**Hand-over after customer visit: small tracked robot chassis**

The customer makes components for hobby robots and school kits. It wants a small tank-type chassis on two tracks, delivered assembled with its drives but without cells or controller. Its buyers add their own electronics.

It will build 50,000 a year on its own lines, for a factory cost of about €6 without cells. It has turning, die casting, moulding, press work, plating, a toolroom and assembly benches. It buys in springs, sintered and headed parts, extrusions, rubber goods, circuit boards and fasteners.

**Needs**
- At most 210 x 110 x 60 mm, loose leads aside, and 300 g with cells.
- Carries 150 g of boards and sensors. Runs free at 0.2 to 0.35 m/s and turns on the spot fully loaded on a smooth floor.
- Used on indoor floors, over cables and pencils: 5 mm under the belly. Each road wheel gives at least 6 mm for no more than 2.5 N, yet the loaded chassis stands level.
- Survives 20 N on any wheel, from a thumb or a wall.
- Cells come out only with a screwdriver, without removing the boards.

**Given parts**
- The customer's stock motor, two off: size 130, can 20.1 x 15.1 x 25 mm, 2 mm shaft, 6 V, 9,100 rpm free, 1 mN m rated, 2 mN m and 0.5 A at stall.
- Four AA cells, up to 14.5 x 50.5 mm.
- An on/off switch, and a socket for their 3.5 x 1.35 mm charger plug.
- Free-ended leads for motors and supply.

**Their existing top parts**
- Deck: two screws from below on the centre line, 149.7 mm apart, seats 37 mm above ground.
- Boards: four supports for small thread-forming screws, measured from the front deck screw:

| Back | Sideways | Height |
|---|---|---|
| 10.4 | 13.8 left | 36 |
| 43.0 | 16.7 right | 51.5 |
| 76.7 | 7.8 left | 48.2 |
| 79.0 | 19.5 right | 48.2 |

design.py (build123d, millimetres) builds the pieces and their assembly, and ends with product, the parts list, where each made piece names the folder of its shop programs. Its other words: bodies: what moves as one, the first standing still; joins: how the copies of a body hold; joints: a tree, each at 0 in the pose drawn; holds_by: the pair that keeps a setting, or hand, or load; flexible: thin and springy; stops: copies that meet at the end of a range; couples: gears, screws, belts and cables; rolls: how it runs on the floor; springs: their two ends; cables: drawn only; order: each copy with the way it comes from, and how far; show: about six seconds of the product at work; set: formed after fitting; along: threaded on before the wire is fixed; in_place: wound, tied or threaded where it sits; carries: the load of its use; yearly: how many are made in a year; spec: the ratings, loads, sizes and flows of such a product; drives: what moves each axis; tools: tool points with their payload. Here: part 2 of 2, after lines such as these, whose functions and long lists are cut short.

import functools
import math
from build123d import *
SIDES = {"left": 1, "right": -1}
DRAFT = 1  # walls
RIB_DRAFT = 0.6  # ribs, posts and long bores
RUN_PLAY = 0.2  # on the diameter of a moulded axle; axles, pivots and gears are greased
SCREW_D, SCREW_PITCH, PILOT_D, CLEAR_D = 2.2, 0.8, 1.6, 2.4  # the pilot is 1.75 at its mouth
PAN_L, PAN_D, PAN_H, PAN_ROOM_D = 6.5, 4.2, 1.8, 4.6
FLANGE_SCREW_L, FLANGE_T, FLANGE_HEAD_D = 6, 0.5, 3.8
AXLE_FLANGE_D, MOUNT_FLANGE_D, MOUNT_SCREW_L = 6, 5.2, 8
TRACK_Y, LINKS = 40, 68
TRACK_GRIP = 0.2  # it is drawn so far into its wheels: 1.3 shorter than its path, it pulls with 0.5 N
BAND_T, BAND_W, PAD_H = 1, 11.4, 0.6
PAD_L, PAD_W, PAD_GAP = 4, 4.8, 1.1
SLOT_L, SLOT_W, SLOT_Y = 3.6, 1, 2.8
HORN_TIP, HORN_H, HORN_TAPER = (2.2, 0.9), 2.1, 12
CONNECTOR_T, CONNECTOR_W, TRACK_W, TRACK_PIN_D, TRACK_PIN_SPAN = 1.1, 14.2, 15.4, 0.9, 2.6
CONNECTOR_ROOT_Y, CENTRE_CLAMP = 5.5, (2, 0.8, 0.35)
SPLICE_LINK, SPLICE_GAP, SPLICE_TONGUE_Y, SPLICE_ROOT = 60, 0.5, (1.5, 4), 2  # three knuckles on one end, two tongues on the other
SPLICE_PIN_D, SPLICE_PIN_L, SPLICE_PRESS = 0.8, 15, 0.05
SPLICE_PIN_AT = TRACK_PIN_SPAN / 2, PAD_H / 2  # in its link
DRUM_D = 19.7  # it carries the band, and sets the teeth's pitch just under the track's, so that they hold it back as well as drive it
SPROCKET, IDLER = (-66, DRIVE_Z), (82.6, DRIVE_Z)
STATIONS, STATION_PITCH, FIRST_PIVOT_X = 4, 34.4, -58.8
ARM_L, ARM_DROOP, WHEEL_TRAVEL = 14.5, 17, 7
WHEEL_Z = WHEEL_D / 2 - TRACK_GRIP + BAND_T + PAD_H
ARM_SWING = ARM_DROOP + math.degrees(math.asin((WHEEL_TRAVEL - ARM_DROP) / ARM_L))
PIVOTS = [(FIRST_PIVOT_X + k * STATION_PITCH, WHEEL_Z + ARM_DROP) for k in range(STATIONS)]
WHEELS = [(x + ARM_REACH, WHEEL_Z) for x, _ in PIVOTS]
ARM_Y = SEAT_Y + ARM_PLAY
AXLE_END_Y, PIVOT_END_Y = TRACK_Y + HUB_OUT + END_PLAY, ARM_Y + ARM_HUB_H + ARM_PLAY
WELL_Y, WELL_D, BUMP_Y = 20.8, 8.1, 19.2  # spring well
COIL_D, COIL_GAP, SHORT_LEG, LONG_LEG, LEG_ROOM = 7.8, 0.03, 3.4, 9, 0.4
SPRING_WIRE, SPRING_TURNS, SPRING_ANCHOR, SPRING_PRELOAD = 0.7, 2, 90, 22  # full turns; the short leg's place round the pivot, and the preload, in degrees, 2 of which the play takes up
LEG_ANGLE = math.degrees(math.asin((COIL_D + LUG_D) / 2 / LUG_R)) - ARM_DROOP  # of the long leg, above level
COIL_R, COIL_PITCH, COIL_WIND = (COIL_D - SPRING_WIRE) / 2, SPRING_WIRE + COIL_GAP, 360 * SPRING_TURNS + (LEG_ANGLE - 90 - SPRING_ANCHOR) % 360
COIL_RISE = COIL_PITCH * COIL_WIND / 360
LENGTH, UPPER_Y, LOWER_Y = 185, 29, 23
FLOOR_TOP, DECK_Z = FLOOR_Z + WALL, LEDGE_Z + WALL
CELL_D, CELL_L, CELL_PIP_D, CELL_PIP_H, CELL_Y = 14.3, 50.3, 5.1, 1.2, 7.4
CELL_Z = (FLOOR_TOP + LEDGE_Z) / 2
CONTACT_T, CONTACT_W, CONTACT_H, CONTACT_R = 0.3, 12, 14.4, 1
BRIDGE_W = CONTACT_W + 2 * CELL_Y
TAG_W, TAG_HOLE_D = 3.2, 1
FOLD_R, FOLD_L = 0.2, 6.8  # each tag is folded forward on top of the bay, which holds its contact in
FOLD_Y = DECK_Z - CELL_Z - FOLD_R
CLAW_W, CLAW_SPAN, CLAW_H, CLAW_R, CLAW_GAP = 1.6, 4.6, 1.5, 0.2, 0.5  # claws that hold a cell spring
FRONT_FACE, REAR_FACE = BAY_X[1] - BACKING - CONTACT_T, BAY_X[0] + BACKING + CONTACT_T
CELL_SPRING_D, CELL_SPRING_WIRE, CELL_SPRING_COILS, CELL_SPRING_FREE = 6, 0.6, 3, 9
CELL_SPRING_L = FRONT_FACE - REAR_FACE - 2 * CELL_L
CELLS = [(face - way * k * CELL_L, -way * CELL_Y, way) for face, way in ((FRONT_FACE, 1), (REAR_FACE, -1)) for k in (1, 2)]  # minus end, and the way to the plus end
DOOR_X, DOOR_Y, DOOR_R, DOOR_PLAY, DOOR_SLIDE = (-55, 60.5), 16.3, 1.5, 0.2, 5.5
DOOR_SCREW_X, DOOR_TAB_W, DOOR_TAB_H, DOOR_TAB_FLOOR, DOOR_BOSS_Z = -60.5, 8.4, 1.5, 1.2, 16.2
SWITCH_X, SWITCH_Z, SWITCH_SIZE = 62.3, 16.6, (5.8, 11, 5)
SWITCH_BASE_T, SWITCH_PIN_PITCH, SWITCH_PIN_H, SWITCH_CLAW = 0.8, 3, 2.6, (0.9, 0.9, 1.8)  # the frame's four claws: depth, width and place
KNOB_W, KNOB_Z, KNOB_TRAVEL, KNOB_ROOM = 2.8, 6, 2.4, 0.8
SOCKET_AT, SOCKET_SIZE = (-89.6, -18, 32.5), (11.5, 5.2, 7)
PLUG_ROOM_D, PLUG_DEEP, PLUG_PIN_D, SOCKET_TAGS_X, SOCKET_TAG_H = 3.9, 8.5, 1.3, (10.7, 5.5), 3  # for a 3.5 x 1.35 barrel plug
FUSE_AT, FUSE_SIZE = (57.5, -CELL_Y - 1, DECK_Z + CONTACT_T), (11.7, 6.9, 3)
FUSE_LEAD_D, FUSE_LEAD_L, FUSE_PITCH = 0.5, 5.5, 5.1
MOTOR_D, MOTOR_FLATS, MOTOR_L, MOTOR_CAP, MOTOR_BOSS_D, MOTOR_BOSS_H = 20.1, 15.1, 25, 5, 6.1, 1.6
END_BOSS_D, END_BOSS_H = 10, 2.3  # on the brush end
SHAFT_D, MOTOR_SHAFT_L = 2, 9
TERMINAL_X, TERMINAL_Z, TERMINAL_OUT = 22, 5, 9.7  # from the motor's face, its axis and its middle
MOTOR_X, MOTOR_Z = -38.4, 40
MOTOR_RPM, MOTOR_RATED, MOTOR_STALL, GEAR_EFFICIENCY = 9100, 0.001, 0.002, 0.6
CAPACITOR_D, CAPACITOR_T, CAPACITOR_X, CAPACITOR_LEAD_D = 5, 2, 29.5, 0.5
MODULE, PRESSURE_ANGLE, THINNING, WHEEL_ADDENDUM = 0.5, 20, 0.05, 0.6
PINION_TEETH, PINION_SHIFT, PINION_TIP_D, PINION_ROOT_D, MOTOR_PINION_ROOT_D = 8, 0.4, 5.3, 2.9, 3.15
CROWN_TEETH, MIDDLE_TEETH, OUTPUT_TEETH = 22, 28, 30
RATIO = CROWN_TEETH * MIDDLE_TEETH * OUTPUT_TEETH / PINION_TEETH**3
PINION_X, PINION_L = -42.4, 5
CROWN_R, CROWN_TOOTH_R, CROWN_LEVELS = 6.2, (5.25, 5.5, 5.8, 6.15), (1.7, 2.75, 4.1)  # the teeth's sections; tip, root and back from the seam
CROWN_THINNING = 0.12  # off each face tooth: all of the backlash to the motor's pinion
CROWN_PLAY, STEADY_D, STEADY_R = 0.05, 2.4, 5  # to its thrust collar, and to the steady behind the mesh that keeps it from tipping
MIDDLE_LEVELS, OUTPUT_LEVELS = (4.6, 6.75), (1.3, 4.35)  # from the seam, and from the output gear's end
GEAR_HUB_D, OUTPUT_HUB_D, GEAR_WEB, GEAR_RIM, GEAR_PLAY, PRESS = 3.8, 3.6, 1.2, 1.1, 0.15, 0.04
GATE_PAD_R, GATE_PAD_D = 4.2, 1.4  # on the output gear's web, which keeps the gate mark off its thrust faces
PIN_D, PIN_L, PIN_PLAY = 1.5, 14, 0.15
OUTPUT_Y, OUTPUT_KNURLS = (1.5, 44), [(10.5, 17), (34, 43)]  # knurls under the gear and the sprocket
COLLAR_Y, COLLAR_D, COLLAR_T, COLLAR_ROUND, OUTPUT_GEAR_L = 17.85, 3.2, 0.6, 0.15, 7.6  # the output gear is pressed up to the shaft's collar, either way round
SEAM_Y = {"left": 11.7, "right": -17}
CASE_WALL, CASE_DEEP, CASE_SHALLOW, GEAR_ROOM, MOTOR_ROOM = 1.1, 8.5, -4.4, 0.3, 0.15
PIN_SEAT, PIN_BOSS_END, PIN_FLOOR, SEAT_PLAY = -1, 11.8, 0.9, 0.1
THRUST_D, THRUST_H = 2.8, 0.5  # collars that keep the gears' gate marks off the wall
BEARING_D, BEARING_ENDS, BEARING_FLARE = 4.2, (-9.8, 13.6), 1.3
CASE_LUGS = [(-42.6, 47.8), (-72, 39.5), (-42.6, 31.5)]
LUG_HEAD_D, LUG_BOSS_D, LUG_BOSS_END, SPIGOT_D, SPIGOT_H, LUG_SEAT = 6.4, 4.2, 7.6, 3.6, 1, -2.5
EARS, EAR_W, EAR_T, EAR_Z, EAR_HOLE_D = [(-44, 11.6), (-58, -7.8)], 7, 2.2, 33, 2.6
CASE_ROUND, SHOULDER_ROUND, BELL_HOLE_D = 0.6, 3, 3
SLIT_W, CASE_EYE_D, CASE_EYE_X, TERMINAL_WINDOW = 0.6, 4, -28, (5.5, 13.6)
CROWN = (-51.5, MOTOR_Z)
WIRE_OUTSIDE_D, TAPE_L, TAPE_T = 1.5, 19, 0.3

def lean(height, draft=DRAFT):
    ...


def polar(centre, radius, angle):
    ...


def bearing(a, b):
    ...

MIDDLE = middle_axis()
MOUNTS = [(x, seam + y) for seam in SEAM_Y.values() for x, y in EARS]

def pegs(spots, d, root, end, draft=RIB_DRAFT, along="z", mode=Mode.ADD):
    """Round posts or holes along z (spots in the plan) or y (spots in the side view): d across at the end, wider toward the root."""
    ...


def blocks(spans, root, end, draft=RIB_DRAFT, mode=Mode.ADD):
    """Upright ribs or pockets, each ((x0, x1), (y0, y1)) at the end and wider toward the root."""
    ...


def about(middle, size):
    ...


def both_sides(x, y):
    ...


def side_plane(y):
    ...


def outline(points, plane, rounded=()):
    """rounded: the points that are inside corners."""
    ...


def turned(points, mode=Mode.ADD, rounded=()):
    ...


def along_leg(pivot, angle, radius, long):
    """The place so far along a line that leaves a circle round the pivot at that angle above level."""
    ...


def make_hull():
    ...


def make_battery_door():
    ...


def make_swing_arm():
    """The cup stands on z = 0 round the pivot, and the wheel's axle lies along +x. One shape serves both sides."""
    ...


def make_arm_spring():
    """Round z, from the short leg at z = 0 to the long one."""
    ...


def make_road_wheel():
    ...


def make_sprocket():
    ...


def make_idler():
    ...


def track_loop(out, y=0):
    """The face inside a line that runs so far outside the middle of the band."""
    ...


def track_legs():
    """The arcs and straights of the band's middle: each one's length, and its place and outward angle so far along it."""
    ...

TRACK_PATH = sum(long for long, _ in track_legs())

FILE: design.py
def track_stations(phase):
    """One place a link along the band, with its outward angle: phase 0 at the joints, 0.5 at the pads."""
    legs, pitch, places = track_legs(), TRACK_PATH / LINKS, []
    for k in range(LINKS):
        s = (k + phase) * pitch
        for long, at in legs:
            if s < long:
                places.append(at(s))
                break
            s -= long
    return places


def link_places(phase):
    """A link has x along the band, y across it and z outward."""
    return [Pos(x, 0, z) * Rot(0, 90 - angle, 0) for (x, z), angle in track_stations(phase)]


SPLICE = link_places(0)[SPLICE_LINK]


def tooth_angle(centre):
    """The teeth stand between the end connectors, beside the pads."""
    return min(track_stations(0.5), key=lambda s: abs(math.dist(s[0], centre) - (DRUM_D + BAND_T) / 2 + TRACK_GRIP) + abs(s[0][1] - centre[1]) / 100)[1]


def guide_horn():
    blocks([(about(0, HORN_TIP[0]), about(0, HORN_TIP[1]))], -0.1, -BAND_T / 2 - HORN_H, HORN_TAPER)


def pin_ends(places_x):
    for side in SIDES.values():
        pegs([(x, PAD_H / 2) for x in places_x], TRACK_PIN_D, side * CONNECTOR_W / 2, side * TRACK_W / 2, 0, "y")


def knuckles(spans_y, root_x):
    """Eyes round the splice pin, as thick as band and pad together; both ends are round, so that the outer ones seat between the teeth."""
    (x, z), thick = SPLICE_PIN_AT, BAND_T + PAD_H
    for y0, y1 in spans_y:
        with BuildSketch(side_plane(y1)) as eye:
            with Locations(((x + root_x) / 2, z)):
                SlotCenterToCenter(abs(root_x - x), thick)
        extrude(eye.sketch, y1 - y0)


def make_track():
    """The strip is moulded curled up as it runs, not flat"""
    skin, joints, (inner, outer) = BAND_T / 2, link_places(0), SPLICE_TONGUE_Y
    plain = [place for k, place in enumerate(joints) if k != SPLICE_LINK]
    with BuildPart() as pads:
        with BuildSketch():
            with GridLocations(0, PAD_W + PAD_GAP, 1, 2):
                RectangleRounded(PAD_L, PAD_W, 0.5)
        extrude(amount=skin + PAD_H + 0.2)
    with BuildPart() as joint:
        guide_horn()
        blocks([(about(0, CENTRE_CLAMP[0]), about(0, CENTRE_CLAMP[1]))], -0.1, skin + CENTRE_CLAMP[2], 0)  # the horn's clamp, between the pads
        for side in SIDES.values():  # end connectors
            with BuildSketch(side_plane(side * CONNECTOR_ROOT_Y)):
                with Locations((0, PAD_H / 2)):
                    SlotCenterToCenter(TRACK_PIN_SPAN, CONNECTOR_T)
            extrude(amount=-side * (CONNECTOR_W / 2 - CONNECTOR_ROOT_Y))
        pin_ends(about(0, TRACK_PIN_SPAN))
    with BuildPart() as slots:
        with BuildSketch():
            with Locations((0, SLOT_Y), (0, -SLOT_Y)):
                SlotOverall(SLOT_L, SLOT_W, rotation=90)
        extrude(amount=BAND_T, both=True)
    with BuildPart() as gap:
        blocks([((-SLOT_W / 2, SPLICE_PIN_AT[0] + (BAND_T + PAD_H) / 2 + SPLICE_GAP), about(0, TRACK_W))], -2 * BAND_T, 2 * BAND_T, 0)
    with BuildPart() as splice:
        guide_horn()
        knuckles([about(0, 2 * (inner - SPLICE_GAP)), (outer + SPLICE_GAP, CONNECTOR_W / 2), (-CONNECTOR_W / 2, -outer - SPLICE_GAP)], -SPLICE_PIN_AT[0])
        knuckles([(inner, outer), (-outer, -inner)], SPLICE_PIN_AT[0] + SPLICE_ROOT)
        pin_ends([-SPLICE_PIN_AT[0]])
        pegs([SPLICE_PIN_AT], SPLICE_PIN_D - SPLICE_PRESS, -TRACK_W, TRACK_W, 0, "y", Mode.SUBTRACT)
    with BuildPart() as track:
        extrude(track_loop(skin), BAND_W / 2, both=True)
        extrude(track_loop(-skin), BAND_W, both=True, mode=Mode.SUBTRACT)
        with Locations(*plain):
            add(slots.solids(), mode=Mode.SUBTRACT, clean=False)
        with Locations(*link_places(0.5)):
            add(pads.solids(), clean=False)
        extrude(track_loop(skin + PAD_H, TRACK_W), 2 * TRACK_W, mode=Mode.INTERSECT, clean=False)
        with Locations(SPLICE):
            add(gap.solids(), mode=Mode.SUBTRACT, clean=False)
            add(splice.solids(), clean=False)
        with Locations(*plain):
            add(joint.solids(), clean=False)
    return track.part


def make_splice_pin():
    return rod(SPLICE_PIN_D, SPLICE_PIN_L)


# ---------------------------------------------------------------- gears; z is the axis, and z = 0 lies on the case's seam for the crown and middle gears, and at the gear's own end for the other two
CASE_INSIDE = CASE_SHALLOW + CASE_WALL, CASE_DEEP - CASE_WALL
THRUST_FACE = CASE_INSIDE[1] - THRUST_H
GEAR_ENDS = PIN_SEAT + GEAR_PLAY, THRUST_FACE - GEAR_PLAY
CROWN_ENDS = PIN_SEAT + 2 * GEAR_PLAY - CROWN_PLAY, THRUST_FACE - CROWN_PLAY
OUTPUT_SEAT = THRUST_FACE - OUTPUT_GEAR_L - COLLAR_T - 2 * GEAR_PLAY


def tip_radius(teeth):
    return PINION_TIP_D / 2 if teeth == PINION_TEETH else MODULE * teeth / 2 + WHEEL_ADDENDUM


def base_radius(teeth):
    return MODULE * teeth / 2 * math.cos(math.radians(PRESSURE_ANGLE))


def half_tooth(teeth, r):
    """Half the angle that an involute tooth takes up at that radius."""
    shift, alpha, a = PINION_SHIFT * (teeth == PINION_TEETH), math.radians(PRESSURE_ANGLE), math.acos(min(base_radius(teeth) / r, 1))
    thick = MODULE * (math.pi / 2 + 2 * shift * math.tan(alpha)) - THINNING
    return math.degrees(thick / (MODULE * teeth) + math.tan(alpha) - alpha - math.tan(a) + a)


def spur_teeth(teeth, z0, z1, root_d=None):
    """Involute teeth, the first along +x."""
    root, tip = root_d / 2 if root_d else MODULE * (teeth / 2 - 1.25), tip_radius(teeth)
    start, step, foot_angle = max(base_radius(teeth), root), 360 / teeth, half_tooth(teeth, root)
    with BuildSketch(Plane.XY.offset(z0)) as wheel:
        with BuildLine():
            for k in range(teeth):
                flanks = [[polar((0, 0), r, k * step + s * half_tooth(teeth, r)) for r in (start, (start + tip) / 2, tip)] for s in (-1, 1)]
                feet = [polar((0, 0), root, k * step + a) for a in (-foot_angle, foot_angle, step - foot_angle)]
                for flank, foot in zip(flanks, feet):
                    ThreePointArc(*flank)
                    if start > root:
                        Line(foot, flank[0])
                Line(flanks[0][2], flanks[1][2])
                RadiusArc(feet[1], feet[2], -root)
        make_face()
    extrude(wheel.sketch, z1 - z0)


def face_tooth(r):
    """A crown tooth's section at that radius: the rack that the pinion rolls on there, whose flanks lean more toward the rim."""
    rolling = r * PINION_TEETH / CROWN_TEETH
    slope = math.tan(math.acos(base_radius(PINION_TEETH) / rolling))
    half = math.pi * r / CROWN_TEETH - rolling * math.radians(half_tooth(PINION_TEETH, rolling)) - CROWN_THINNING / 2
    tip, root = [(half + (level - rolling) * slope, level) for level in CROWN_LEVELS[:2]]
    return outline([(-tip[0], tip[1]), tip, root, (-root[0], root[1])], Plane.YZ.offset(r))


def web(teeth, z0, z1):
    """Thins a wheel between its hub and its rim, from z1."""
    with BuildSketch(Plane.XY.offset(z1)) as hollow:
        Circle(MODULE * (teeth / 2 - 1.25) - GEAR_RIM)
        Circle(GEAR_HUB_D / 2 + 0.3, mode=Mode.SUBTRACT)
    extrude(hollow.sketch, z0 + GEAR_WEB - z1, mode=Mode.SUBTRACT)


def bore(d, z0, z1):
    turned([(0, z0), (d / 2 + 0.2, z0), (d / 2, z0 + 0.3), (d / 2, z1 - 0.3), (d / 2 + 0.2, z1), (0, z1)], Mode.SUBTRACT)


def make_motor_pinion():
    with BuildPart() as pinion:
        spur_teeth(PINION_TEETH, 0, PINION_L, MOTOR_PINION_ROOT_D)
        bore(SHAFT_D - PRESS, 0, PINION_L)
    return pinion.part


def make_crown_gear():
    _, root, back = CROWN_LEVELS
    with BuildPart() as tooth:
        loft([face_tooth(r) for r in CROWN_TOOTH_R], ruled=True)
    with BuildPart() as crown:
        pegs([(0, 0)], 2 * CROWN_R + 0.02, root, back, 0)
        with PolarLocations(0, CROWN_TEETH):
            add(tooth.part)
        pegs([(0, 0)], GEAR_HUB_D, root, CROWN_ENDS[0], DRAFT)
        spur_teeth(PINION_TEETH, back, CROWN_ENDS[1], PINION_ROOT_D)
        bore(PIN_D + PIN_PLAY, *CROWN_ENDS)
    return crown.part


def make_middle_gear():
    with BuildPart() as gear:
        spur_teeth(MIDDLE_TEETH, *MIDDLE_LEVELS)
        web(MIDDLE_TEETH, *MIDDLE_LEVELS)
        spur_teeth(PINION_TEETH, GEAR_ENDS[0], MIDDLE_LEVELS[0], PINION_ROOT_D)
        bore(PIN_D + PIN_PLAY, *GEAR_ENDS)
    return gear.part


def make_output_gear():
    with BuildPart() as gear:
        spur_teeth(OUTPUT_TEETH, *OUTPUT_LEVELS)
        web(OUTPUT_TEETH, *OUTPUT_LEVELS)
        pegs([(0, 0)], OUTPUT_HUB_D, OUTPUT_LEVELS[0], 0)
        pegs([(GATE_PAD_R, 0)], GATE_PAD_D, OUTPUT_LEVELS[0], 0, 5)
        pegs([(0, 0)], OUTPUT_HUB_D, OUTPUT_LEVELS[1], OUTPUT_GEAR_L)
        bore(SHAFT_D - PRESS, 0, OUTPUT_GEAR_L)
    return gear.part


def rod(d, long, tip=0.2):
    with BuildPart() as pin:
        Cylinder(d / 2, long, align=(Align.CENTER, Align.CENTER, Align.MIN))
        chamfer(pin.edges().filter_by(GeomType.CIRCLE), tip)
    return pin.part


def make_output_shaft():
    with BuildPart() as shaft:
        add(rod(SHAFT_D, OUTPUT_Y[1] - OUTPUT_Y[0]))  # the knurls stand 0.1 over its diameter; drawn plain
        pegs([(0, 0)], COLLAR_D, COLLAR_Y - OUTPUT_Y[0], COLLAR_Y + COLLAR_T - OUTPUT_Y[0], 0)
        fillet([e for e in shaft.edges().filter_by(GeomType.CIRCLE) if e.radius > COLLAR_D / 2 - 0.01], COLLAR_ROUND)
    return shaft.part


def make_gear_pin():
    return rod(PIN_D, PIN_L, 0.15)


# ---------------------------------------------------------------- gear case; y = 0 is the seam, x and z are the hull's
SLEEVE_X = MOTOR_X - MOTOR_ROOM, MOTOR_X + MOTOR_L + MOTOR_ROOM
BELL_X = SLEEVE_X[1] + END_BOSS_H


def case_body(side, wall):
    """Half of the room for gears and motor, grown by wall: a round hump for each gear, a sleeve for the motor and a bell that seats its end boss."""
    depth = CASE_INSIDE[side > 0] + side * wall
    humps = [(CROWN, CROWN_R), (MIDDLE, tip_radius(MIDDLE_TEETH)), (SPROCKET, tip_radius(OUTPUT_TEETH))]
    crown, output = CROWN_R + GEAR_ROOM + wall, tip_radius(OUTPUT_TEETH) + GEAR_ROOM + wall
    belly = bearing(SPROCKET, CROWN) - math.degrees(math.acos((output - crown) / math.dist(SPROCKET, CROWN)))
    front = SLEEVE_X[0] - CASE_WALL + wall * 0.75
    with BuildPart() as humped:
        with BuildSketch():
            for centre, r in humps:
                with Locations(centre):
                    Circle(r + GEAR_ROOM + wall)
            Polygon(polar(SPROCKET, output, belly), polar(CROWN, crown, belly), CROWN, MIDDLE, SPROCKET, align=None)
            with Locations(CROWN):
                Rectangle(front - CROWN[0], 2 * crown, align=(Align.MIN, Align.CENTER))
            valleys = polar(MIDDLE, crown, 70), polar(MIDDLE, crown, 175), polar(CROWN, crown + 0.5, -68)
            fillet([vertices().sort_by_distance((*spot, 0))[0] for spot in valleys], 1)
        extrude(amount=abs(depth))
        draft([f for f in humped.faces() if abs(f.normal_at().Z) < 0.01], Plane.XY, DRAFT)
        fillet(humped.faces().sort_by(Axis.Z)[-1].edges(), CASE_ROUND)
        upright = Plane.XZ * humped.part
    with BuildPart() as body:
        add(upright.mirror(Plane.XZ) if side > 0 else upright)
        flat = MOTOR_FLATS / 2 + MOTOR_ROOM + wall
        for d, x0, x1 in ((MOTOR_D + 2 * MOTOR_ROOM, SLEEVE_X[0] - wall, SLEEVE_X[1] + wall), (END_BOSS_D + SEAT_PLAY, MOTOR_X + MOTOR_L / 2, BELL_X + wall)):
            with BuildPart():
                with Locations(((x0 + x1) / 2, 0, MOTOR_Z)):
                    Cylinder(d / 2 + wall, x1 - x0 + 1, rotation=(0, 90, 0))
                plan = [(x0 - lean(flat, RIB_DRAFT), 0), (x1 + lean(flat, RIB_DRAFT), 0), (x1, side * flat), (x0, side * flat)]
                extrude(outline(plan, Plane.XY.offset(MOTOR_Z)), MOTOR_D, both=True, mode=Mode.INTERSECT)
                if wall == CASE_WALL:  # the shoulders are rounded outside
                    if shoulders := [e for e in edges().filter_by(Axis.X) if abs(e.center().Y) > flat - 0.01]:
                        fillet(shoulders, SHOULDER_ROUND)
                ends = faces().sort_by(Axis.X)
                fillet([e for face in ([ends[-1]] if wall else [ends[0], ends[-1]]) for e in face.edges() if abs(e.center().Y) > 0.01], CASE_ROUND)
    return body.part


@functools.cache
def case_shell(side):
    outside, inside = (CASE_DEEP, CASE_INSIDE[1]) if side > 0 else (CASE_SHALLOW, CASE_INSIDE[0])
    ear_x, ear_y = EARS[side < 0]
    pins = [CROWN, MIDDLE]
    pin_floor = CASE_SHALLOW + PIN_FLOOR
    with BuildPart() as shell:
        add(case_body(side, CASE_WALL))
        pegs([polar(CASE_LUGS[1], 2.4, -30)], LUG_BOSS_D - 0.6, 0, outside - side * 1.2, DRAFT, "y")  # ties the rear lug to the humps
        add(case_body(side, 0), mode=Mode.SUBTRACT)
        thrust = THRUST_FACE if side > 0 else OUTPUT_SEAT
        pegs([SPROCKET], BEARING_D, inside, BEARING_ENDS[side > 0], DRAFT, "y")
        pegs([SPROCKET], BEARING_D, outside, outside + side * BEARING_FLARE, 50, "y")
        pegs([SPROCKET], OUTPUT_HUB_D if side > 0 else BEARING_D, inside, thrust, DRAFT, "y")  # takes the output gear's end thrust
        pegs([SPROCKET], SHAFT_D + PIN_PLAY, thrust, BEARING_ENDS[side > 0], RIB_DRAFT, "y", Mode.SUBTRACT)
        pegs([SPROCKET], SHAFT_D + PIN_PLAY, thrust, thrust + side * 0.3, 30, "y", Mode.SUBTRACT)
        if side > 0:
            pegs(pins, GEAR_HUB_D, inside, PIN_BOSS_END, DRAFT, "y")
            pegs(pins, THRUST_D, inside, THRUST_FACE, 5, "y")
            pegs(pins, PIN_D, THRUST_FACE, pin_floor + PIN_L + 0.3, 0, "y", Mode.SUBTRACT)
            pegs(pins, PIN_D, THRUST_FACE, THRUST_FACE + 0.3, 30, "y", Mode.SUBTRACT)
            pegs([polar(CROWN, STEADY_R, 0)], STEADY_D, inside, CROWN_LEVELS[2] + CROWN_PLAY, DRAFT, "y")
            with BuildPart():
                pegs(CASE_LUGS, LUG_BOSS_D, 0, LUG_BOSS_END, DRAFT, "y")
                fillet(edges().group_by(Axis.Y)[-1], CASE_ROUND)
            pegs(CASE_LUGS, SPIGOT_D, 0, 0.1 - SPIGOT_H, 3, "y")
            pegs(CASE_LUGS, PILOT_D, -SPIGOT_H, LUG_BOSS_END - 1.2, RIB_DRAFT, "y", Mode.SUBTRACT)
        else:
            pegs(pins, GEAR_HUB_D, inside, PIN_SEAT, DRAFT, "y")
            pegs(pins, PIN_D, PIN_SEAT, pin_floor, 0, "y", Mode.SUBTRACT)
            pegs(pins, PIN_D - 0.1, PIN_SEAT, PIN_SEAT - 0.4, 40, "y", Mode.SUBTRACT)
            pegs(CASE_LUGS, LUG_HEAD_D, 0, outside, DRAFT, "y")
            pegs(CASE_LUGS, PAN_ROOM_D, outside, LUG_SEAT, DRAFT, "y", Mode.SUBTRACT)
            pegs(CASE_LUGS, SPIGOT_D + RUN_PLAY, 0, -SPIGOT_H, 3, "y", Mode.SUBTRACT)
            pegs(CASE_LUGS, CLEAR_D, 0, outside, 0, "y", Mode.SUBTRACT)
        # Mounting ear
        root, end = outside - side * 0.8, ear_y + side * 2.8
        half = [(EAR_W / 2 + lean(end - root), root), (EAR_W / 2, end)]
        extrude(outline([(ear_x + x, y) for x, y in half] + [(ear_x - x, y) for x, y in reversed(half)], Plane.XY.offset(EAR_Z)), EAR_T, dir=(0, 0, 1))
        pegs([(ear_x, ear_y)], EAR_HOLE_D, EAR_Z, EAR_Z + EAR_T, 0, mode=Mode.SUBTRACT)
        # Seat for the motor's front boss, a way for its shaft's tail, and the slit along the top that shows the can
        with Locations((SLEEVE_X[0], 0, MOTOR_Z)):
            Cylinder((MOTOR_BOSS_D + SEAT_PLAY) / 2, 4 * CASE_WALL, rotation=(0, 90, 0), mode=Mode.SUBTRACT)
        with Locations((BELL_X, 0, MOTOR_Z)):
            Cylinder(BELL_HOLE_D / 2, 4 * CASE_WALL, rotation=(0, 90, 0), mode=Mode.SUBTRACT)
        blocks([((SLEEVE_X[0] + 1, BELL_X + 2), about(0, SLIT_W))], MOTOR_Z, MOTOR_Z + MOTOR_D, 0, Mode.SUBTRACT)
        if side > 0:
            pegs([(CASE_EYE_X, MOTOR_Z + 2)], CASE_EYE_D, MOTOR_FLATS, MOTOR_FLATS / 2 - 1, DRAFT, "y", Mode.SUBTRACT)
        else:
            blocks([((SLEEVE_X[1] - TERMINAL_WINDOW[0], SLEEVE_X[1] - 0.2), (-MOTOR_FLATS, -MOTOR_FLATS / 2 + 0.5))], *about(MOTOR_Z, TERMINAL_WINDOW[1]), 0, Mode.SUBTRACT)
    return shell.part


def make_deep_case_shell():
    return case_shell(1)


def make_shallow_case_shell():
    return case_shell(-1)

# ---------------------------------------------------------------- battery contacts; the plate lies on z = 0 to its thickness, y is up
def contact(wide, tag_h, eye, claws_x=None):
    """eye: the tag has a hole for wires. claws_x: where two lanced claws stand up to hold a cell spring."""
    knee = CLAW_SPAN / 2 + CLAW_R
    with BuildPart() as plate:
        with BuildSketch():
            RectangleRounded(wide, CONTACT_H, CONTACT_R)
            if tag_h:
                with Locations((0, CONTACT_H / 2)):
                    SlotOverall(2 * tag_h, TAG_W, rotation=90)
            if eye:
                with Locations((0, CONTACT_H / 2 + tag_h - TAG_W / 2)):
                    Circle(TAG_HOLE_D / 2, mode=Mode.SUBTRACT)
            if claws_x is not None:
                with Locations((claws_x, 0)):
                    Rectangle(2 * knee, CLAW_W + 2 * CLAW_GAP, mode=Mode.SUBTRACT)
                    with GridLocations(0, CLAW_W + CLAW_GAP, 1, 2):
                        Rectangle(2 * knee + 0.6, CLAW_GAP, mode=Mode.SUBTRACT)
        extrude(amount=CONTACT_T)
        if claws_x is not None:
            for s in (1, -1):  # each claw is rooted at the window's end and curls up and inward
                centre = (claws_x + s * knee, CONTACT_T + CLAW_R)
                with BuildSketch(Plane.XZ):
                    with Locations(centre):
                        Circle(CONTACT_T + CLAW_R)
                        Circle(CLAW_R, mode=Mode.SUBTRACT)
                        Rectangle(1, 1, align=(Align.MAX if s > 0 else Align.MIN, Align.MAX), mode=Mode.INTERSECT)
                    with Locations((centre[0] - s * (CLAW_R + CONTACT_T / 2), centre[1])):
                        Rectangle(CONTACT_T, CLAW_H - CLAW_R, align=(Align.CENTER, Align.MIN))
                extrude(amount=CLAW_W / 2, both=True)
    return plate.part


def folded_contact(wide, way, eye, claws_x=None):
    """As set. way: 1 folds the tag toward the cells, -1 away from them."""
    knee_z = CONTACT_T / 2 + way * (CONTACT_T / 2 + FOLD_R)
    with BuildPart() as folded:
        add(contact(wide, 0, False, claws_x))
        blocks([(about(0, TAG_W), (CONTACT_H / 2, FOLD_Y))], 0, CONTACT_T, 0)
        with BuildSketch(Plane.YZ):
            with Locations((FOLD_Y, knee_z)):
                Circle(CONTACT_T + FOLD_R)
                Circle(FOLD_R, mode=Mode.SUBTRACT)
                Rectangle(1, 1, align=(Align.MIN, Align.MAX if way > 0 else Align.MIN), mode=Mode.INTERSECT)
        extrude(amount=TAG_W / 2, both=True)
        with BuildSketch(side_plane(FOLD_Y + FOLD_R)):
            with Locations((0, knee_z)):
                SlotOverall(2 * FOLD_L, TAG_W, rotation=90)
                Rectangle(TAG_W, FOLD_L, align=(Align.CENTER, Align.MAX if way > 0 else Align.MIN), mode=Mode.SUBTRACT)
            if eye:
                with Locations((0, knee_z + way * (FOLD_L - TAG_W / 2))):
                    Circle(TAG_HOLE_D / 2, mode=Mode.SUBTRACT)
        extrude(amount=-CONTACT_T)
    return folded.part


def make_plus_contact():
    return folded_contact(CONTACT_W, -1, True)


def make_minus_contact():
    return folded_contact(CONTACT_W, -1, True, 0)


def make_bridge_contact():
    return folded_contact(BRIDGE_W, 1, False, -CELL_Y)


def make_cell_spring():
    # A coil spring that presses its row of cells with 10 N; drawn as a tube of its fitted length
    with BuildPart() as spring:
        with BuildSketch():
            Circle(CELL_SPRING_D / 2)
            Circle(CELL_SPRING_D / 2 - CELL_SPRING_WIRE, mode=Mode.SUBTRACT)
        extrude(amount=CELL_SPRING_L)
    return spring.part


# ---------------------------------------------------------------- bought parts
def make_motor():
    """The face lies on x = 0 and the shaft points to -x; the flats stand upright, with the terminals on the right one."""
    with BuildPart() as motor:
        for start, long, less in ((0, MOTOR_L - MOTOR_CAP, 0), (MOTOR_L - MOTOR_CAP, MOTOR_CAP, 0.2)):
            with BuildSketch(Plane.YZ.offset(start)):
                Circle((MOTOR_D - less) / 2)
                Rectangle(MOTOR_FLATS - less, MOTOR_D + 1, mode=Mode.INTERSECT)
            extrude(amount=long)
        fillet(motor.faces().sort_by(Axis.X)[0].edges(), 0.9)
        Cylinder(MOTOR_BOSS_D / 2, 2 * MOTOR_BOSS_H, rotation=(0, 90, 0))
        with Locations((MOTOR_L, 0, 0)):
            Cylinder(END_BOSS_D / 2, 2 * END_BOSS_H, rotation=(0, 90, 0))
        fillet(motor.faces().sort_by(Axis.X)[-1].edges(), 0.5)
        Cylinder(SHAFT_D / 2 + 0.02, 2 * MOTOR_BOSS_H + 2, rotation=(0, 90, 0), mode=Mode.SUBTRACT)
        for z in (TERMINAL_Z, -TERMINAL_Z):
            blocks([(about(TERMINAL_X, 2), (-TERMINAL_OUT, 0))], *about(z, 0.4), 0)
    return motor.part


def make_motor_shaft():
    return rod(SHAFT_D, MOTOR_SHAFT_L + MOTOR_BOSS_H + 0.9)


def make_capacitor():
    """In the motor's frame: the disc stands ahead of the sleeve, and its leads lie on the terminals."""
    y = CAPACITOR_LEAD_D / 2 - TERMINAL_OUT
    with BuildPart() as capacitor:
        pegs([(CAPACITOR_X, 0)], CAPACITOR_D, *about(y + 0.2, CAPACITOR_T), 0, "y")
        fillet(capacitor.edges().filter_by(GeomType.CIRCLE), 0.8)
        for s in (1, -1):
            z = s * (TERMINAL_Z - 0.2 - CAPACITOR_LEAD_D / 2)
            with BuildLine() as lead:
                FilletPolyline((CAPACITOR_X, y, s * 0.8), (TERMINAL_X + 3, y, z), (TERMINAL_X - 1, y, z), radius=1)
            with BuildSketch(Plane(lead.line @ 0, z_dir=lead.line % 0)):
                Circle(CAPACITOR_LEAD_D / 2)
            sweep(path=lead.line)
    return capacitor.part


def switch_claws():
    (wide, _, _), (deep, broad, at) = SWITCH_SIZE, SWITCH_CLAW
    return [span for x in about(0, wide - deep) for span in both_sides(about(x, deep), about(at, broad))]


def make_switch_frame():
    """A steel channel whose face lies on z = 0; the knob hangs below, and four claws hold the base."""
    wide, long, high = SWITCH_SIZE
    with BuildPart() as frame:
        blocks([(about(0, wide), about(0, long))], 0, high, 0)
        fillet(frame.edges().filter_by(Axis.Y).group_by(Axis.Z)[0], 0.2)
        blocks(switch_claws(), high, high + SWITCH_BASE_T, 0)
        blocks([(about(0, KNOB_W + 0.2), about(0, KNOB_W + KNOB_TRAVEL))], 0, 2, 0, Mode.SUBTRACT)
    return frame.part


def make_switch_base():
    wide, long, high = SWITCH_SIZE
    with BuildPart() as base:
        blocks([(about(0, wide), about(0, long))], high, high + SWITCH_BASE_T, 0)
        blocks(switch_claws(), high, high + SWITCH_BASE_T, 0, Mode.SUBTRACT)
        blocks([(about(0, 1.2), about(k * SWITCH_PIN_PITCH, 0.4)) for k in (-1, 0, 1)], high, high + SWITCH_BASE_T + SWITCH_PIN_H, 0)
    return base.part


def make_switch_knob():
    with BuildPart() as knob:
        blocks([(about(0, KNOB_W), about(0, KNOB_W))], KNOB_Z - SWITCH_Z, 1.9, 0)
        blocks([(about(0, KNOB_W), about(y, 0.3)) for y in (-0.8, 0, 0.8)], KNOB_Z - SWITCH_Z, KNOB_Z - SWITCH_Z + 0.3, 0, Mode.SUBTRACT)
    return knob.part


def make_socket():
    """The mouth lies on x = 0; the terminals point up."""
    long, wide, high = SOCKET_SIZE
    with BuildPart() as socket:
        blocks([((0, long), about(0, wide))], 0, high, 0)
        with Locations((0, 0, high / 2)):
            Cylinder(PLUG_ROOM_D / 2, 2 * PLUG_DEEP, rotation=(0, 90, 0), mode=Mode.SUBTRACT)
        with Locations((PLUG_DEEP / 2 + 1, 0, high / 2)):
            Cylinder(PLUG_PIN_D / 2, PLUG_DEEP, rotation=(0, 90, 0))
        blocks([(about(x, 0.3), about(0, 1.6)) for x in SOCKET_TAGS_X], high, high + SOCKET_TAG_H, 0)
    return socket.part


def make_fuse():
    """The leads start at x = 0 and lie on z = 0: the one at y = 0 is soldered to the plus tag, and the other carries the wires."""
    long, wide, thick = FUSE_SIZE
    with BuildPart() as fuse:
        blocks([((FUSE_LEAD_L, FUSE_LEAD_L + long), about(-FUSE_PITCH / 2, wide))], *about(FUSE_LEAD_D / 2, thick), 0)
        fillet(fuse.edges().filter_by(Axis.Z), 2)
        for y in (0, -FUSE_PITCH):
            with Locations(((FUSE_LEAD_L + 1) / 2, y, FUSE_LEAD_D / 2)):
                Cylinder(FUSE_LEAD_D / 2, FUSE_LEAD_L + 1, rotation=(0, 90, 0))
    return fuse.part


def make_cell():
    with BuildPart() as cell:
        add(rod(CELL_D, CELL_L - CELL_PIP_H, 0.45))
        pegs([(0, 0)], CELL_PIP_D, CELL_L - CELL_PIP_H, CELL_L, 0)
    return cell.part


def screw(long, head_d, flange_d=None):
    with BuildPart() as part:
        pegs([(0, 0)], head_d, 0, PAN_H, 0)
        fillet(part.edges().group_by(Axis.Z)[-1], 0.8)
        if flange_d:
            pegs([(0, 0)], flange_d, 0, FLANGE_T, 0)
        turned([(0, 0), (SCREW_D / 2, 0), (SCREW_D / 2, 1.75 - long), (0.2, -long), (0, -long)])
        for turn in (0, 90):  # cross recess, size 1
            with Locations(Rot(0, 0, turn)):
                add(Solid.extrude(outline([(-1.3, PAN_H), (-0.4, 0.5), (0.4, 0.5), (1.3, PAN_H)], side_plane(-0.3)).face(), (0, 0.6, 0)), mode=Mode.SUBTRACT)
    return part.part


def make_axle_screw():
    return screw(FLANGE_SCREW_L, FLANGE_HEAD_D, AXLE_FLANGE_D)


def make_mount_screw():
    return screw(MOUNT_SCREW_L, FLANGE_HEAD_D, MOUNT_FLANGE_D)


def make_pan_screw():
    return screw(PAN_L, PAN_D)


def make_lead_tape():
    with BuildPart() as tape:
        with BuildSketch(Plane.YZ):
            SlotCenterToCenter(WIRE_OUTSIDE_D, WIRE_OUTSIDE_D + 2 * TAPE_T)
            SlotCenterToCenter(WIRE_OUTSIDE_D, WIRE_OUTSIDE_D, mode=Mode.SUBTRACT)
        extrude(amount=TAPE_L / 2, both=True)
    return tape.part


# ---------------------------------------------------------------- places
def outward(spot, side, y, turn=0):
    """z points away from the hull; x is turned up from the way ahead."""
    return Pos(spot[0], side * y, spot[1]) * Rot(0, -turn, 0) * Rot(-90 * side, 0, 0)


def meshing(axis, teeth, turn, other_axis, other_teeth):
    """The turn of the other gear that puts a gap opposite a tooth of this one."""
    line = bearing(axis, other_axis)
    return line + 180 + 180 / other_teeth - (turn - line) * teeth / other_teeth


MIDDLE_TURN = meshing(SPROCKET, OUTPUT_TEETH, 0, MIDDLE, PINION_TEETH)
CROWN_TURN = meshing(MIDDLE, MIDDLE_TEETH, MIDDLE_TURN, CROWN, PINION_TEETH)
PINION_TURN = 180 / PINION_TEETH + CROWN_TURN * CROWN_TEETH / PINION_TEETH
STATION_SIDES = [(pivot, wheel, side) for side in SIDES.values() for pivot, wheel in zip(PIVOTS, WHEELS)]
TAPES = [Pos(30, 25, 48.6) * Rot(0, 1, 0), Pos(32, -22, 52.4) * Rot(0, 4, 0)]


def spring_y(side):
    """Where the short leg lies: every spring points to the right, so that leg is the inner one on the right side and the outer one on the left."""
    return side * (WELL_Y + SPRING_WIRE / 2 + LEG_ROOM / 2) + COIL_RISE * (side > 0)


def along_motor(x, seam):
    """z points to the rear, x to the left."""
    return Pos(x, seam, MOTOR_Z) * Plane((0, 0, 0), x_dir=(0, 1, 0), z_dir=(-1, 0, 0)).location


def in_bay(x, y, way):
    """z points along the cells, y up."""
    return Plane((x, y, CELL_Z), x_dir=(0, way, 0), z_dir=(way, 0, 0)).location


if __name__ == "__main__":
    arm, wheel, axle_screw, mount_screw, pan_screw = make_swing_arm(), make_road_wheel(), make_axle_screw(), make_mount_screw(), make_pan_screw()
    cell, cell_spring, arm_spring, splice_pin = make_cell(), make_cell_spring(), make_arm_spring(), make_splice_pin()
    sprocket, idler, track, shaft, pin = make_sprocket(), make_idler(), make_track(), make_output_shaft(), make_gear_pin()
    pinion, crown_gear, middle_gear, output_gear = make_motor_pinion(), make_crown_gear(), make_middle_gear(), make_output_gear()
    motor, motor_shaft, capacitor, tape = make_motor(), make_motor_shaft(), make_capacitor(), make_lead_tape()
    seams, sides, switch = list(SEAM_Y.values()), list(SIDES.values()), Pos(SWITCH_X, 0, SWITCH_Z)
    assembly = Compound(children=[
        Pos(0, 0, 0) * make_hull(),  # Hull-1
        Pos(0, 0, 0) * make_battery_door(),  # Battery door-1
        *[outward(pivot, side, ARM_Y, -ARM_DROOP) * arm for pivot, _, side in STATION_SIDES],  # Swing arm
        *[outward(pivot, -1, -spring_y(side)) * arm_spring for pivot, _, side in STATION_SIDES],  # Arm spring
        *[outward(spot, side, TRACK_Y) * wheel for _, spot, side in STATION_SIDES],  # Road wheel
        *[outward(IDLER, side, TRACK_Y, tooth_angle(IDLER)) * idler for side in sides],  # Idler
        *[outward(SPROCKET, side, TRACK_Y, tooth_angle(SPROCKET)) * sprocket for side in sides],  # Sprocket
        *[Pos(0, side * TRACK_Y, 0) * track for side in sides],  # Track
        *[SPLICE * outward(SPLICE_PIN_AT, side, TRACK_Y - SPLICE_PIN_L / 2) * splice_pin for side in sides],  # Splice pin
        *[outward(pivot, side, PIVOT_END_Y, 30) * axle_screw for pivot, _, side in STATION_SIDES],  # Pivot screw
        *[outward(spot, side, AXLE_END_Y, 20) * axle_screw for _, spot, side in STATION_SIDES],  # Wheel screw
        *[outward(IDLER, side, AXLE_END_Y) * axle_screw for side in sides],  # Idler screw
        *[Pos(0, seam, 0) * make_deep_case_shell() for seam in seams],  # Deep case shell
        *[Pos(0, seam, 0) * make_shallow_case_shell() for seam in seams],  # Shallow case shell
        *[outward(lug, -1, -seam - LUG_SEAT) * pan_screw for seam in seams for lug in CASE_LUGS],  # Case screw
        *[Pos(x, y, EAR_Z + EAR_T) * mount_screw for x, y in MOUNTS],  # Gearbox screw
        *[Pos(MOTOR_X, seam, MOTOR_Z) * motor for seam in seams],  # Motor
        *[along_motor(MOTOR_X + MOTOR_BOSS_H + 0.9, seam) * motor_shaft for seam in seams],  # Motor shaft
        *[Pos(MOTOR_X, seam, MOTOR_Z) * capacitor for seam in seams],  # Capacitor
        *[along_motor(PINION_X, seam) * Rot(0, 0, -PINION_TURN) * pinion for seam in seams],  # Motor pinion
        *[outward(CROWN, 1, seam, CROWN_TURN) * crown_gear for seam in seams],  # Crown gear
        *[outward(MIDDLE, 1, seam, MIDDLE_TURN) * middle_gear for seam in seams],  # Middle gear
        *[outward(SPROCKET, 1, y) * output_gear for y in (COLLAR_Y - OUTPUT_GEAR_L, -COLLAR_Y)],  # Output gear
        *[outward(axis, 1, seam + CASE_SHALLOW + PIN_FLOOR) * pin for seam in seams for axis in (CROWN, MIDDLE)],  # Gear pin
        *[outward(SPROCKET, side, OUTPUT_Y[0]) * shaft for side in sides],  # Output shaft
        in_bay(FRONT_FACE + CONTACT_T, -CELL_Y, -1) * make_plus_contact(),  # Plus contact-1
        in_bay(FRONT_FACE + CONTACT_T, CELL_Y, -1) * make_minus_contact(),  # Minus contact-1
        in_bay(REAR_FACE - CONTACT_T, 0, 1) * make_bridge_contact(),  # Bridge contact-1
        *[place * cell_spring for place in (in_bay(FRONT_FACE, CELL_Y, -1), in_bay(REAR_FACE, -CELL_Y, 1))],  # Cell spring
        *[in_bay(x, y, way) * cell for x, y, way in CELLS],  # Cell
        switch * make_switch_frame(),  # Switch frame-1
        switch * make_switch_base(),  # Switch base-1
        switch * Pos(0, -KNOB_TRAVEL / 2, 0) * make_switch_knob(),  # Switch knob-1
        Pos(DOOR_SCREW_X, 0, FLOOR_TOP - DOOR_TAB_FLOOR) * Rot(180, 0, 0) * pan_screw,  # Door screw-1
        Pos(*SOCKET_AT) * make_socket(),  # Charging socket-1
        Pos(*FUSE_AT) * make_fuse(),  # Fuse-1
        *[place * tape for place in TAPES],  # Lead tape
    ])


def made(folder, material, finish="#232325 plastic"):
    return {"folder": folder, "material": material, "finish": finish}


def bought_screw(name, long, finish):
    thread = {"male": True, "d": SCREW_D, "pitch": -SCREW_PITCH, "from": [0, 0, 0], "to": [0, 0, -long]}
    return {"bought": name, "material": "steel", "finish": finish, "grams": 0.3, "threads": [thread]}


def numbered(name, *numbers):
    return [f"{name}-{n}" for n in numbers]


def drive_joints(name):
    seam, y = SEAM_Y[name], SIDES[name] * TRACK_Y
    across = [(f"{name} track drive", f"{name} sprocket", SPROCKET, y), (f"{name} middle gear", f"{name} middle gear", MIDDLE, seam),
              (f"{name} crown gear", f"{name} crown gear", CROWN, seam), (f"{name} idler", f"{name} idler", IDLER, y)]
    return [{"name": joint, "type": "hinge", "on": "hull", "moves": body, "at": [x, at, z], "axis": [0, 1, 0]} for joint, body, (x, z), at in across] + [
        {"name": f"{name} motor", "type": "hinge", "on": "hull", "moves": f"{name} rotor", "at": [MOTOR_X, seam, MOTOR_Z], "axis": [1, 0, 0]}]


def gearbox_steps(name, n):
    """Built lying on its deep shell. The sprocket is pressed home at the bench, with the shaft's inner end standing on an anvil."""
    inward, side = [0, -1, 0], SIDES[name]
    return [
        {"group": f"{name} motor", "steps": [{"put": [f"Motor-{n}", f"Motor shaft-{n}"]}, {"put": [f"Motor pinion-{n}"], "from": [-1, 0, 0], "travel": 8}]},
        {"group": f"{name} output", "steps": [{"put": [f"Output shaft-{n}"]}, {"put": [f"Output gear-{n}"], "from": [0, -side, 0], "travel": 25}]},
        {"group": f"{name} gearbox", "steps": [
            {"put": [f"Deep case shell-{n}"]},
            {"put": numbered("Gear pin", 2 * n - 1, 2 * n), "from": inward, "travel": 20},
            {"put": [f"Middle gear-{n}"], "from": inward, "travel": 20},
            {"put": [f"Crown gear-{n}"], "from": inward, "travel": 20},
            {"put": [f"@{name} output"], "from": inward, "travel": 50},
            {"put": [f"@{name} motor"], "from": inward, "travel": 25},
            {"put": [f"Shallow case shell-{n}"], "from": inward, "travel": 45},
            {"put": numbered("Case screw", 3 * n - 2, 3 * n - 1, 3 * n), "from": inward, "travel": 12},
            {"put": [f"Capacitor-{n}"], "from": inward, "travel": 10},
            {"put": [f"Sprocket-{n}"], "from": [0, side, 0], "travel": 20}]},
        {"put": [f"@{name} gearbox"], "from": [0, 0, 1], "travel": 40},
        {"put": numbered("Gearbox screw", 2 * n - 1, 2 * n), "from": [0, 0, 1], "travel": 30}]


def running_gear_steps(name, n):
    out, stations = [0, SIDES[name], 0], range(STATIONS * (n - 1) + 1, STATIONS * n + 1)
    sets = [*[numbered(piece, *stations) for piece in ("Arm spring", "Swing arm", "Pivot screw", "Road wheel", "Wheel screw")], [f"Idler-{n}"], [f"Idler screw-{n}"]]
    return [{"put": copies, "from": out, "travel": 30} for copies in sets]


def spring_ends(k, side, body):
    (x0, z0), (x1, z1) = along_leg(PIVOTS[k], SPRING_ANCHOR + 90, COIL_R, -SHORT_LEG), along_leg(PIVOTS[k], LEG_ANGLE, COIL_R, LONG_LEG)
    return {"from": ["hull", [x0, spring_y(side), z0]], "to": [body, [x1, spring_y(side) - COIL_RISE, z1]]}


def wire(colour, *points):
    """Each point is a place and the way in which the wire passes it."""
    return {"d": WIRE_OUTSIDE_D, "finish": f"{colour} plastic", "through": [["hull", list(at), list(way)] for at, way in points]}


def motor_leads(name, tape, middle, ends):
    """The red lead leaves the upper terminal and the black one the lower; they are taped together and end free."""
    x, y = MOTOR_X + TERMINAL_X, SEAM_Y[name] - TERMINAL_OUT
    way = tuple(tape.x_axis.direction)
    taped = [[(tuple((tape * Pos(along, s * WIRE_OUTSIDE_D / 2, 0)).position), way) for along in about(0, TAPE_L + 1)] for s in (-1, 1)]
    return [wire(RED, ((x, y, MOTOR_Z + TERMINAL_Z), (0.6, 0, 1)), *middle[0], *taped[0], ends[0]),
            wire("black", ((x, y, MOTOR_Z - TERMINAL_Z), (1, 0, -0.3)), *middle[1], *taped[1], ends[1])]


RED = "#e8382e"
PAYLOAD, KNOCK = 0.15, 20
DRIVES = [(name, n) for n, name in enumerate(SIDES, 1)]
ARMS = [(f"{name} arm {k + 1}", f"{name} wheel {k + 1}", name, n, k, STATIONS * (n - 1) + k + 1) for name, n in DRIVES for k in range(STATIONS)]
TAG_X, TAG_Z = FRONT_FACE + CONTACT_T + FOLD_R + FOLD_L - TAG_W / 2, DECK_Z + CONTACT_T
FUSE_END, MINUS_TAG = (FUSE_AT[0], FUSE_AT[1] - FUSE_PITCH, FUSE_AT[2] + FUSE_LEAD_D / 2), (TAG_X, CELL_Y, TAG_Z)
SWITCH_PIN_Z = SWITCH_Z + SWITCH_SIZE[2] + SWITCH_BASE_T + SWITCH_PIN_H
SOCKET_TAGS = [(SOCKET_AT[0] + x, SOCKET_AT[1], SOCKET_AT[2] + SOCKET_SIZE[2] + SOCKET_TAG_H) for x in SOCKET_TAGS_X]
MOTOR = "brushed DC motor 130, 6 V, 9100 rpm, 0.25 A rated, 0.5 A stall"
SWITCH = "slide switch SPDT 11 x 5.8, 2 A at 6 V"
AXLE_SCREW = bought_screw("washer-head thread-forming screw 2.2 x 6, cross recess, black", FLANGE_SCREW_L, "blackened steel")
PAN_SCREW = {"bought": "TAPPING 2.2x6.5", "finish": "blackened steel"}
AHEAD, UP, DOWN = (1, 0, 0), (0, 0, 1), (0, 0, -1)

product = {
    "name": "Tracked robot tank chassis",
    "yearly": 50000,
    "pieces": {
        "Hull": made("hull", "ABS"),
        "Battery door": made("battery_door", "ABS"),
        "Swing arm": made("swing_arm", "acetal (POM)"),
        "Arm spring": {**made("arm_spring", "spring steel", "steel"), "flexible": True},
        "Road wheel": made("road_wheel", "ABS"),
        "Idler": made("idler", "acetal (POM)"),
        "Sprocket": made("sprocket", "ABS"),
        "Track": made("track", "TPE", "black rubber"),
        "Deep case shell": made("deep_case_shell", "ABS"),
        "Shallow case shell": made("shallow_case_shell", "ABS"),
        "Motor pinion": made("motor_pinion", "acetal (POM)", "white plastic"),
        "Crown gear": made("crown_gear", "acetal (POM)", "white plastic"),
        "Middle gear": made("middle_gear", "acetal (POM)", "white plastic"),
        "Output gear": made("output_gear", "acetal (POM)", "white plastic"),
        "Output shaft": made("output_shaft", "bolt steel 23MnB4", "nickel"),
        "Plus contact": {**made("plus_contact", "steel DC01", "nickel"), "set": True},
        "Minus contact": {**made("minus_contact", "steel DC01", "nickel"), "set": True},
        "Bridge contact": {**made("bridge_contact", "steel DC01", "nickel"), "set": True},
        "Cell spring": made("cell_spring", "spring steel", "nickel"),
        "Pivot screw": AXLE_SCREW, "Wheel screw": AXLE_SCREW, "Idler screw": AXLE_SCREW,
        "Gearbox screw": bought_screw("washer-head thread-forming screw 2.2 x 8, cross recess, zinc plated", MOUNT_SCREW_L, "zinc steel"),
        "Case screw": PAN_SCREW, "Door screw": PAN_SCREW,
        "Splice pin": {"bought": "stainless steel pin 0.8 x 15, chamfered", "material": "stainless steel 304", "finish": "steel", "grams": 0.06},
        "Gear pin": {"bought": "ISO2338 1.5x14", "finish": "steel"},
        "Motor": {"bought": MOTOR, "material": "steel", "finish": "zinc steel", "grams": 17},
        "Motor shaft": {"bought": MOTOR, "material": "steel", "finish": "steel", "grams": 0.3},
        "Capacitor": {"bought": "ceramic disc capacitor 100 nF 50 V", "material": "ceramic", "finish": "#d2622c plastic", "grams": 0.15},
        "Fuse": {"bought": "resettable fuse (PPTC), radial leads, holds 1.2 A, trips at 2 A, 16 V", "material": "polyethylene", "finish": "#d9a021 plastic", "grams": 0.5},
        "Cell": {"bought": "CELL AA", "grams": 23},
        "Switch frame": {"bought": SWITCH, "material": "steel", "finish": "zinc steel", "grams": 0.8},
        "Switch base": {"bought": SWITCH, "material": "phenolic laminate", "finish": "#b4642d plastic", "grams": 0.15},
        "Switch knob": {"bought": SWITCH, "material": "pom", "finish": f"{RED} plastic", "grams": 0.15},
        "Charging socket": {"bought": "DC barrel socket 3.5 x 1.35, solder tags, 12 V 1 A", "material": "pbt", "finish": "black plastic", "grams": 0.6},
        "Lead tape": {"bought": "paper masking tape 19 wide", "material": "paper", "finish": "#f1ead2 plastic", "grams": 0.05},
    },
    "bodies": {
        "hull": ["Hull-1"],
        **{f"{name} sprocket": [f"Sprocket-{n}", f"Output shaft-{n}", f"Output gear-{n}"] for name, n in DRIVES},
        **{f"{name} middle gear": [f"Middle gear-{n}"] for name, n in DRIVES},
        **{f"{name} crown gear": [f"Crown gear-{n}"] for name, n in DRIVES},
        **{f"{name} rotor": [f"Motor shaft-{n}", f"Motor pinion-{n}"] for name, n in DRIVES},
        **{f"{name} idler": [f"Idler-{n}"] for name, n in DRIVES},
        **{arm: [f"Swing arm-{i}", f"Wheel screw-{i}"] for arm, _, _, _, _, i in ARMS},
        **{wheel: [f"Road wheel-{i}"] for _, wheel, _, _, _, i in ARMS},
        "switch knob": ["Switch knob-1"],
    },
    "joins": [
        *[[f"{hub}-{n}", f"{shaft}-{n}", "press"] for _, n in DRIVES for hub, shaft in (("Sprocket", "Output shaft"), ("Output gear", "Output shaft"), ("Motor pinion", "Motor shaft"))],
        *[[f"Splice pin-{n}", f"Track-{n}", "press"] for _, n in DRIVES],
        *[[f"Capacitor-{n}", f"Motor-{n}", "solder"] for _, n in DRIVES],
        ["Fuse-1", "Plus contact-1", "solder"],
        ["Cell spring-1", "Minus contact-1", "crimp"], ["Cell spring-2", "Bridge contact-1", "crimp"],  # the claws are spread over the end turn; drawn upright
        *[[copy, "Hull-1", how] for copy in ("Charging socket-1", "Switch frame-1") for how in ("press", "glue")],  # two-part epoxy
    ],
    "joints": [
        *[joint for name in SIDES for joint in drive_joints(name)],
        *[{"name": arm, "type": "hinge", "on": "hull", "moves": arm, "at": [PIVOTS[k][0], SIDES[name] * PIVOT_END_Y, PIVOTS[k][1]], "axis": [0, -1, 0], "range": [0, ARM_SWING]} for arm, _, name, _, k, _ in ARMS],
        *[{"name": wheel, "type": "hinge", "on": arm, "moves": wheel, "at": [WHEELS[k][0], SIDES[name] * TRACK_Y, WHEEL_Z], "axis": [0, 1, 0]} for arm, wheel, name, _, k, _ in ARMS],
        {"name": "power switch", "type": "slide", "on": "hull", "moves": "switch knob", "at": [SWITCH_X, 0, SWITCH_Z], "axis": [0, 1, 0], "range": [0, KNOB_TRAVEL], "holds_by": ["Switch knob-1", "Switch frame-1"]},
    ],
    "stops": [{"joint": arm, "at": end, "between": [f"Swing arm-{i}", "Hull-1"]} for arm, _, _, _, _, i in ARMS for end in (0, ARM_SWING)],
    "couples": [
        *[couple for name, n in DRIVES for couple in (
            {"follows": f"{name} middle gear", "drive": f"{name} track drive", "ratio": -OUTPUT_TEETH / PINION_TEETH, "between": [f"Middle gear-{n}", f"Output gear-{n}"]},
            {"follows": f"{name} crown gear", "drive": f"{name} middle gear", "ratio": -MIDDLE_TEETH / PINION_TEETH, "between": [f"Crown gear-{n}", f"Middle gear-{n}"]},
            {"follows": f"{name} motor", "drive": f"{name} crown gear", "ratio": -CROWN_TEETH / PINION_TEETH, "between": [f"Motor pinion-{n}", f"Crown gear-{n}"]},
            {"follows": f"{name} idler", "drive": f"{name} track drive", "between": [f"Idler-{n}", f"Sprocket-{n}"], "belt": f"Track-{n}"})],
        *[{"follows": wheel, "drive": f"{name} track drive", "between": [f"Road wheel-{i}", f"Sprocket-{n}"], "belt": f"Track-{n}"} for _, wheel, name, n, _, i in ARMS],
    ],
    # The speed is that without load at 6 V: 0.28 m/s. Turning on the spot with the payload asks about 0.014 N m, and the track's friction 0.003.
    "drives": [{"joint": f"{name} track drive", "by": [f"Motor-{n}", f"Motor shaft-{n}"], "rated": MOTOR_RATED * RATIO * GEAR_EFFICIENCY,
                "peak": MOTOR_STALL * RATIO * GEAR_EFFICIENCY, "speed": 6 * MOTOR_RPM / RATIO, "brake": False} for name, n in DRIVES],
    "tools": [{"on": "Hull-1", "at": [10, 0, DECK_Z], "payload_kg": PAYLOAD}],
    "carries": [{"on": ["Hull-1"], "newtons": 9.81 * PAYLOAD}],
    "springs": [{"copy": f"Arm spring-{i}", **spring_ends(k, SIDES[name], arm)} for arm, _, name, _, k, i in ARMS],
    # One rail: 6 V from four AA cells in series, 1 A with both motors stalled. Plus tag -> fuse -> red loop -> switch -> free red lead; minus tag -> free black lead.
    # The charging socket lies across the cells, between fuse and switch, and is for NiMH cells and a current-limited charger only.
    # The switch is the only stop; there is no brake, encoder, sensor or fan.
    # The chassis is sold without a controller: the two supply leads and each motor's pair (0.5 A) end free for the buyer's twin H-bridge and its fuse.
    # The supply leads end on opposite sides of the tub, cut square and not stripped.
    "cables": [
        wire(RED, (FUSE_END, (0.05, 0.45, 1)), ((58.5, -4.5, 44), (0.15, 0.15, 1)), ((61.5, -0.5, 52), (0.7, 0.7, 0)), ((63.5, 2, 42), (-0.05, -0.1, -1)), ((SWITCH_X, 0, SWITCH_PIN_Z), DOWN)),
        wire(RED, ((SWITCH_X, SWITCH_PIN_PITCH, SWITCH_PIN_Z), (0.3, 0.3, 1)), ((70, 7, 31), (1, 0.2, 0)), ((82, 2, 28), (0.3, -1, -0.1)), ((81, -19, 27), (-0.1, -1, 0))),
        wire("black", (MINUS_TAG, (1, 0.15, 0.6)), ((65, 9, 28), (1, 0.2, 0)), ((75, 13, 25), (1, 0.5, -0.3)), ((83, 18, 23.5), (1, 0.5, 0))),  # the free minus lead
        wire(RED, (FUSE_END, (-1, 0.2, 0.9)), ((20, -3, 43.5), (-1, 0.15, 0.35)), ((-22, 0.5, 52), (-1, 0, 0.05)), ((-58, -7, 51), (-1, -0.4, -0.15)), (SOCKET_TAGS[0], (-1, -0.6, -0.8))),
        wire("black", (MINUS_TAG, (-1, 0, 0.8)), ((20, 6, 41), (-1, -0.1, 0.25)), ((-22, -1.5, 49.5), (-1, -0.15, 0.1)), ((-60, -10, 52), (-1, -0.3, -0.05)), (SOCKET_TAGS[1], (-1, -0.3, -1))),
        *motor_leads("left", TAPES[0], ([((-4, 7, 52), (1, 0.7, 0.1))], [((-4, 2, 35), (1, 0.1, 0.2)), ((9, 16, 45), (0.7, 1, 0.45))]), [((63, 25.5, 47.5), (1, 0.05, -0.1)), ((60, 27.5, 47), (1, 0.05, -0.1))]),
        *motor_leads("right", TAPES[1], ([((0, -25.5, 53.5), (1, 0.1, 0.15))], [((-4, -25.5, 35), (1, 0.05, 0.3)), ((8, -23.5, 47), (0.7, 0.1, 1))]), [((77, -22, 47.5), (1, 0, -0.3)), ((72, -19.5, 45.5), (1, 0.05, -0.25))]),
    ],
    "rolls": {"along": list(AHEAD), "wheels": [[wheel, f"Road wheel-{i}"] for _, wheel, _, _, _, i in ARMS], "driven_by": "left wheel 1"},
    "order": [
        {"put": ["Hull-1"]},
        {"group": "minus contact", "steps": [{"put": ["Minus contact-1"]}, {"put": ["Cell spring-1"], "from": [-1, 0, 0], "travel": 5}]},
        {"group": "bridge contact", "steps": [{"put": ["Bridge contact-1"]}, {"put": ["Cell spring-2"], "from": [1, 0, 0], "travel": 5}]},
        *[{"put": [copy], "from": list(DOWN), "travel": 25} for copy in ("Plus contact-1", "@minus contact", "@bridge contact")],
        {"put": ["Fuse-1"], "from": list(UP), "travel": 30},
        {"put": ["Switch frame-1", "Switch base-1", "Switch knob-1"], "from": list(UP), "travel": 45},
        {"put": ["Charging socket-1"], "from": list(UP), "travel": 20},
        *[step for name, n in DRIVES for step in running_gear_steps(name, n)],
        *[step for name, n in DRIVES for step in gearbox_steps(name, n)],
        *[{"put": [f"Track-{n}"], "in_place": "wound"} for _, n in DRIVES],  # each strip is led round its wheels, and its ends are drawn together
        *[{"put": [f"Splice pin-{n}"], "from": [0, SIDES[name], 0], "travel": 18} for name, n in DRIVES],
        {"put": numbered("Lead tape", 1, 2), "in_place": "wound"},
        *[{"put": [cell], "from": list(DOWN), "travel": 20} for cell in numbered("Cell", 2, 1, 4, 3)],  # each row's second cell goes in tilted, against the spring
        {"put": ["Battery door-1"], "path": [[DOOR_SLIDE, 0, 0], [0, 0, -10]]},
        {"put": ["Door screw-1"], "from": list(DOWN), "travel": 10},
    ],
    "show": [
        {"move": {"power switch": KNOB_TRAVEL}, "seconds": 0.5},
        {"move": {f"{name} track drive": 720 for name in SIDES}, "seconds": 1.8, "steady": True},
        *[{"move": {f"{name} arm {k + 1}": ARM_SWING * (k == lifted) for name in SIDES for k in range(STATIONS)}, "seconds": 0.4} for lifted in (3, 2, 1, 0, None)],
        {"move": {f"{name} track drive": 0 for name in SIDES}, "seconds": 1.8, "steady": True},
    ],
    "spec": {"size": [LENGTH, 97, 50], "grams": 258, "volts": 6,
             "loads": [{"on": "Road wheel-2", "newtons": KNOCK, "way": list(UP)}, {"on": "Idler-1", "newtons": KNOCK, "way": [-1, 0, 0]}, {"on": "Sprocket-1", "newtons": KNOCK, "way": list(DOWN)}]},
}
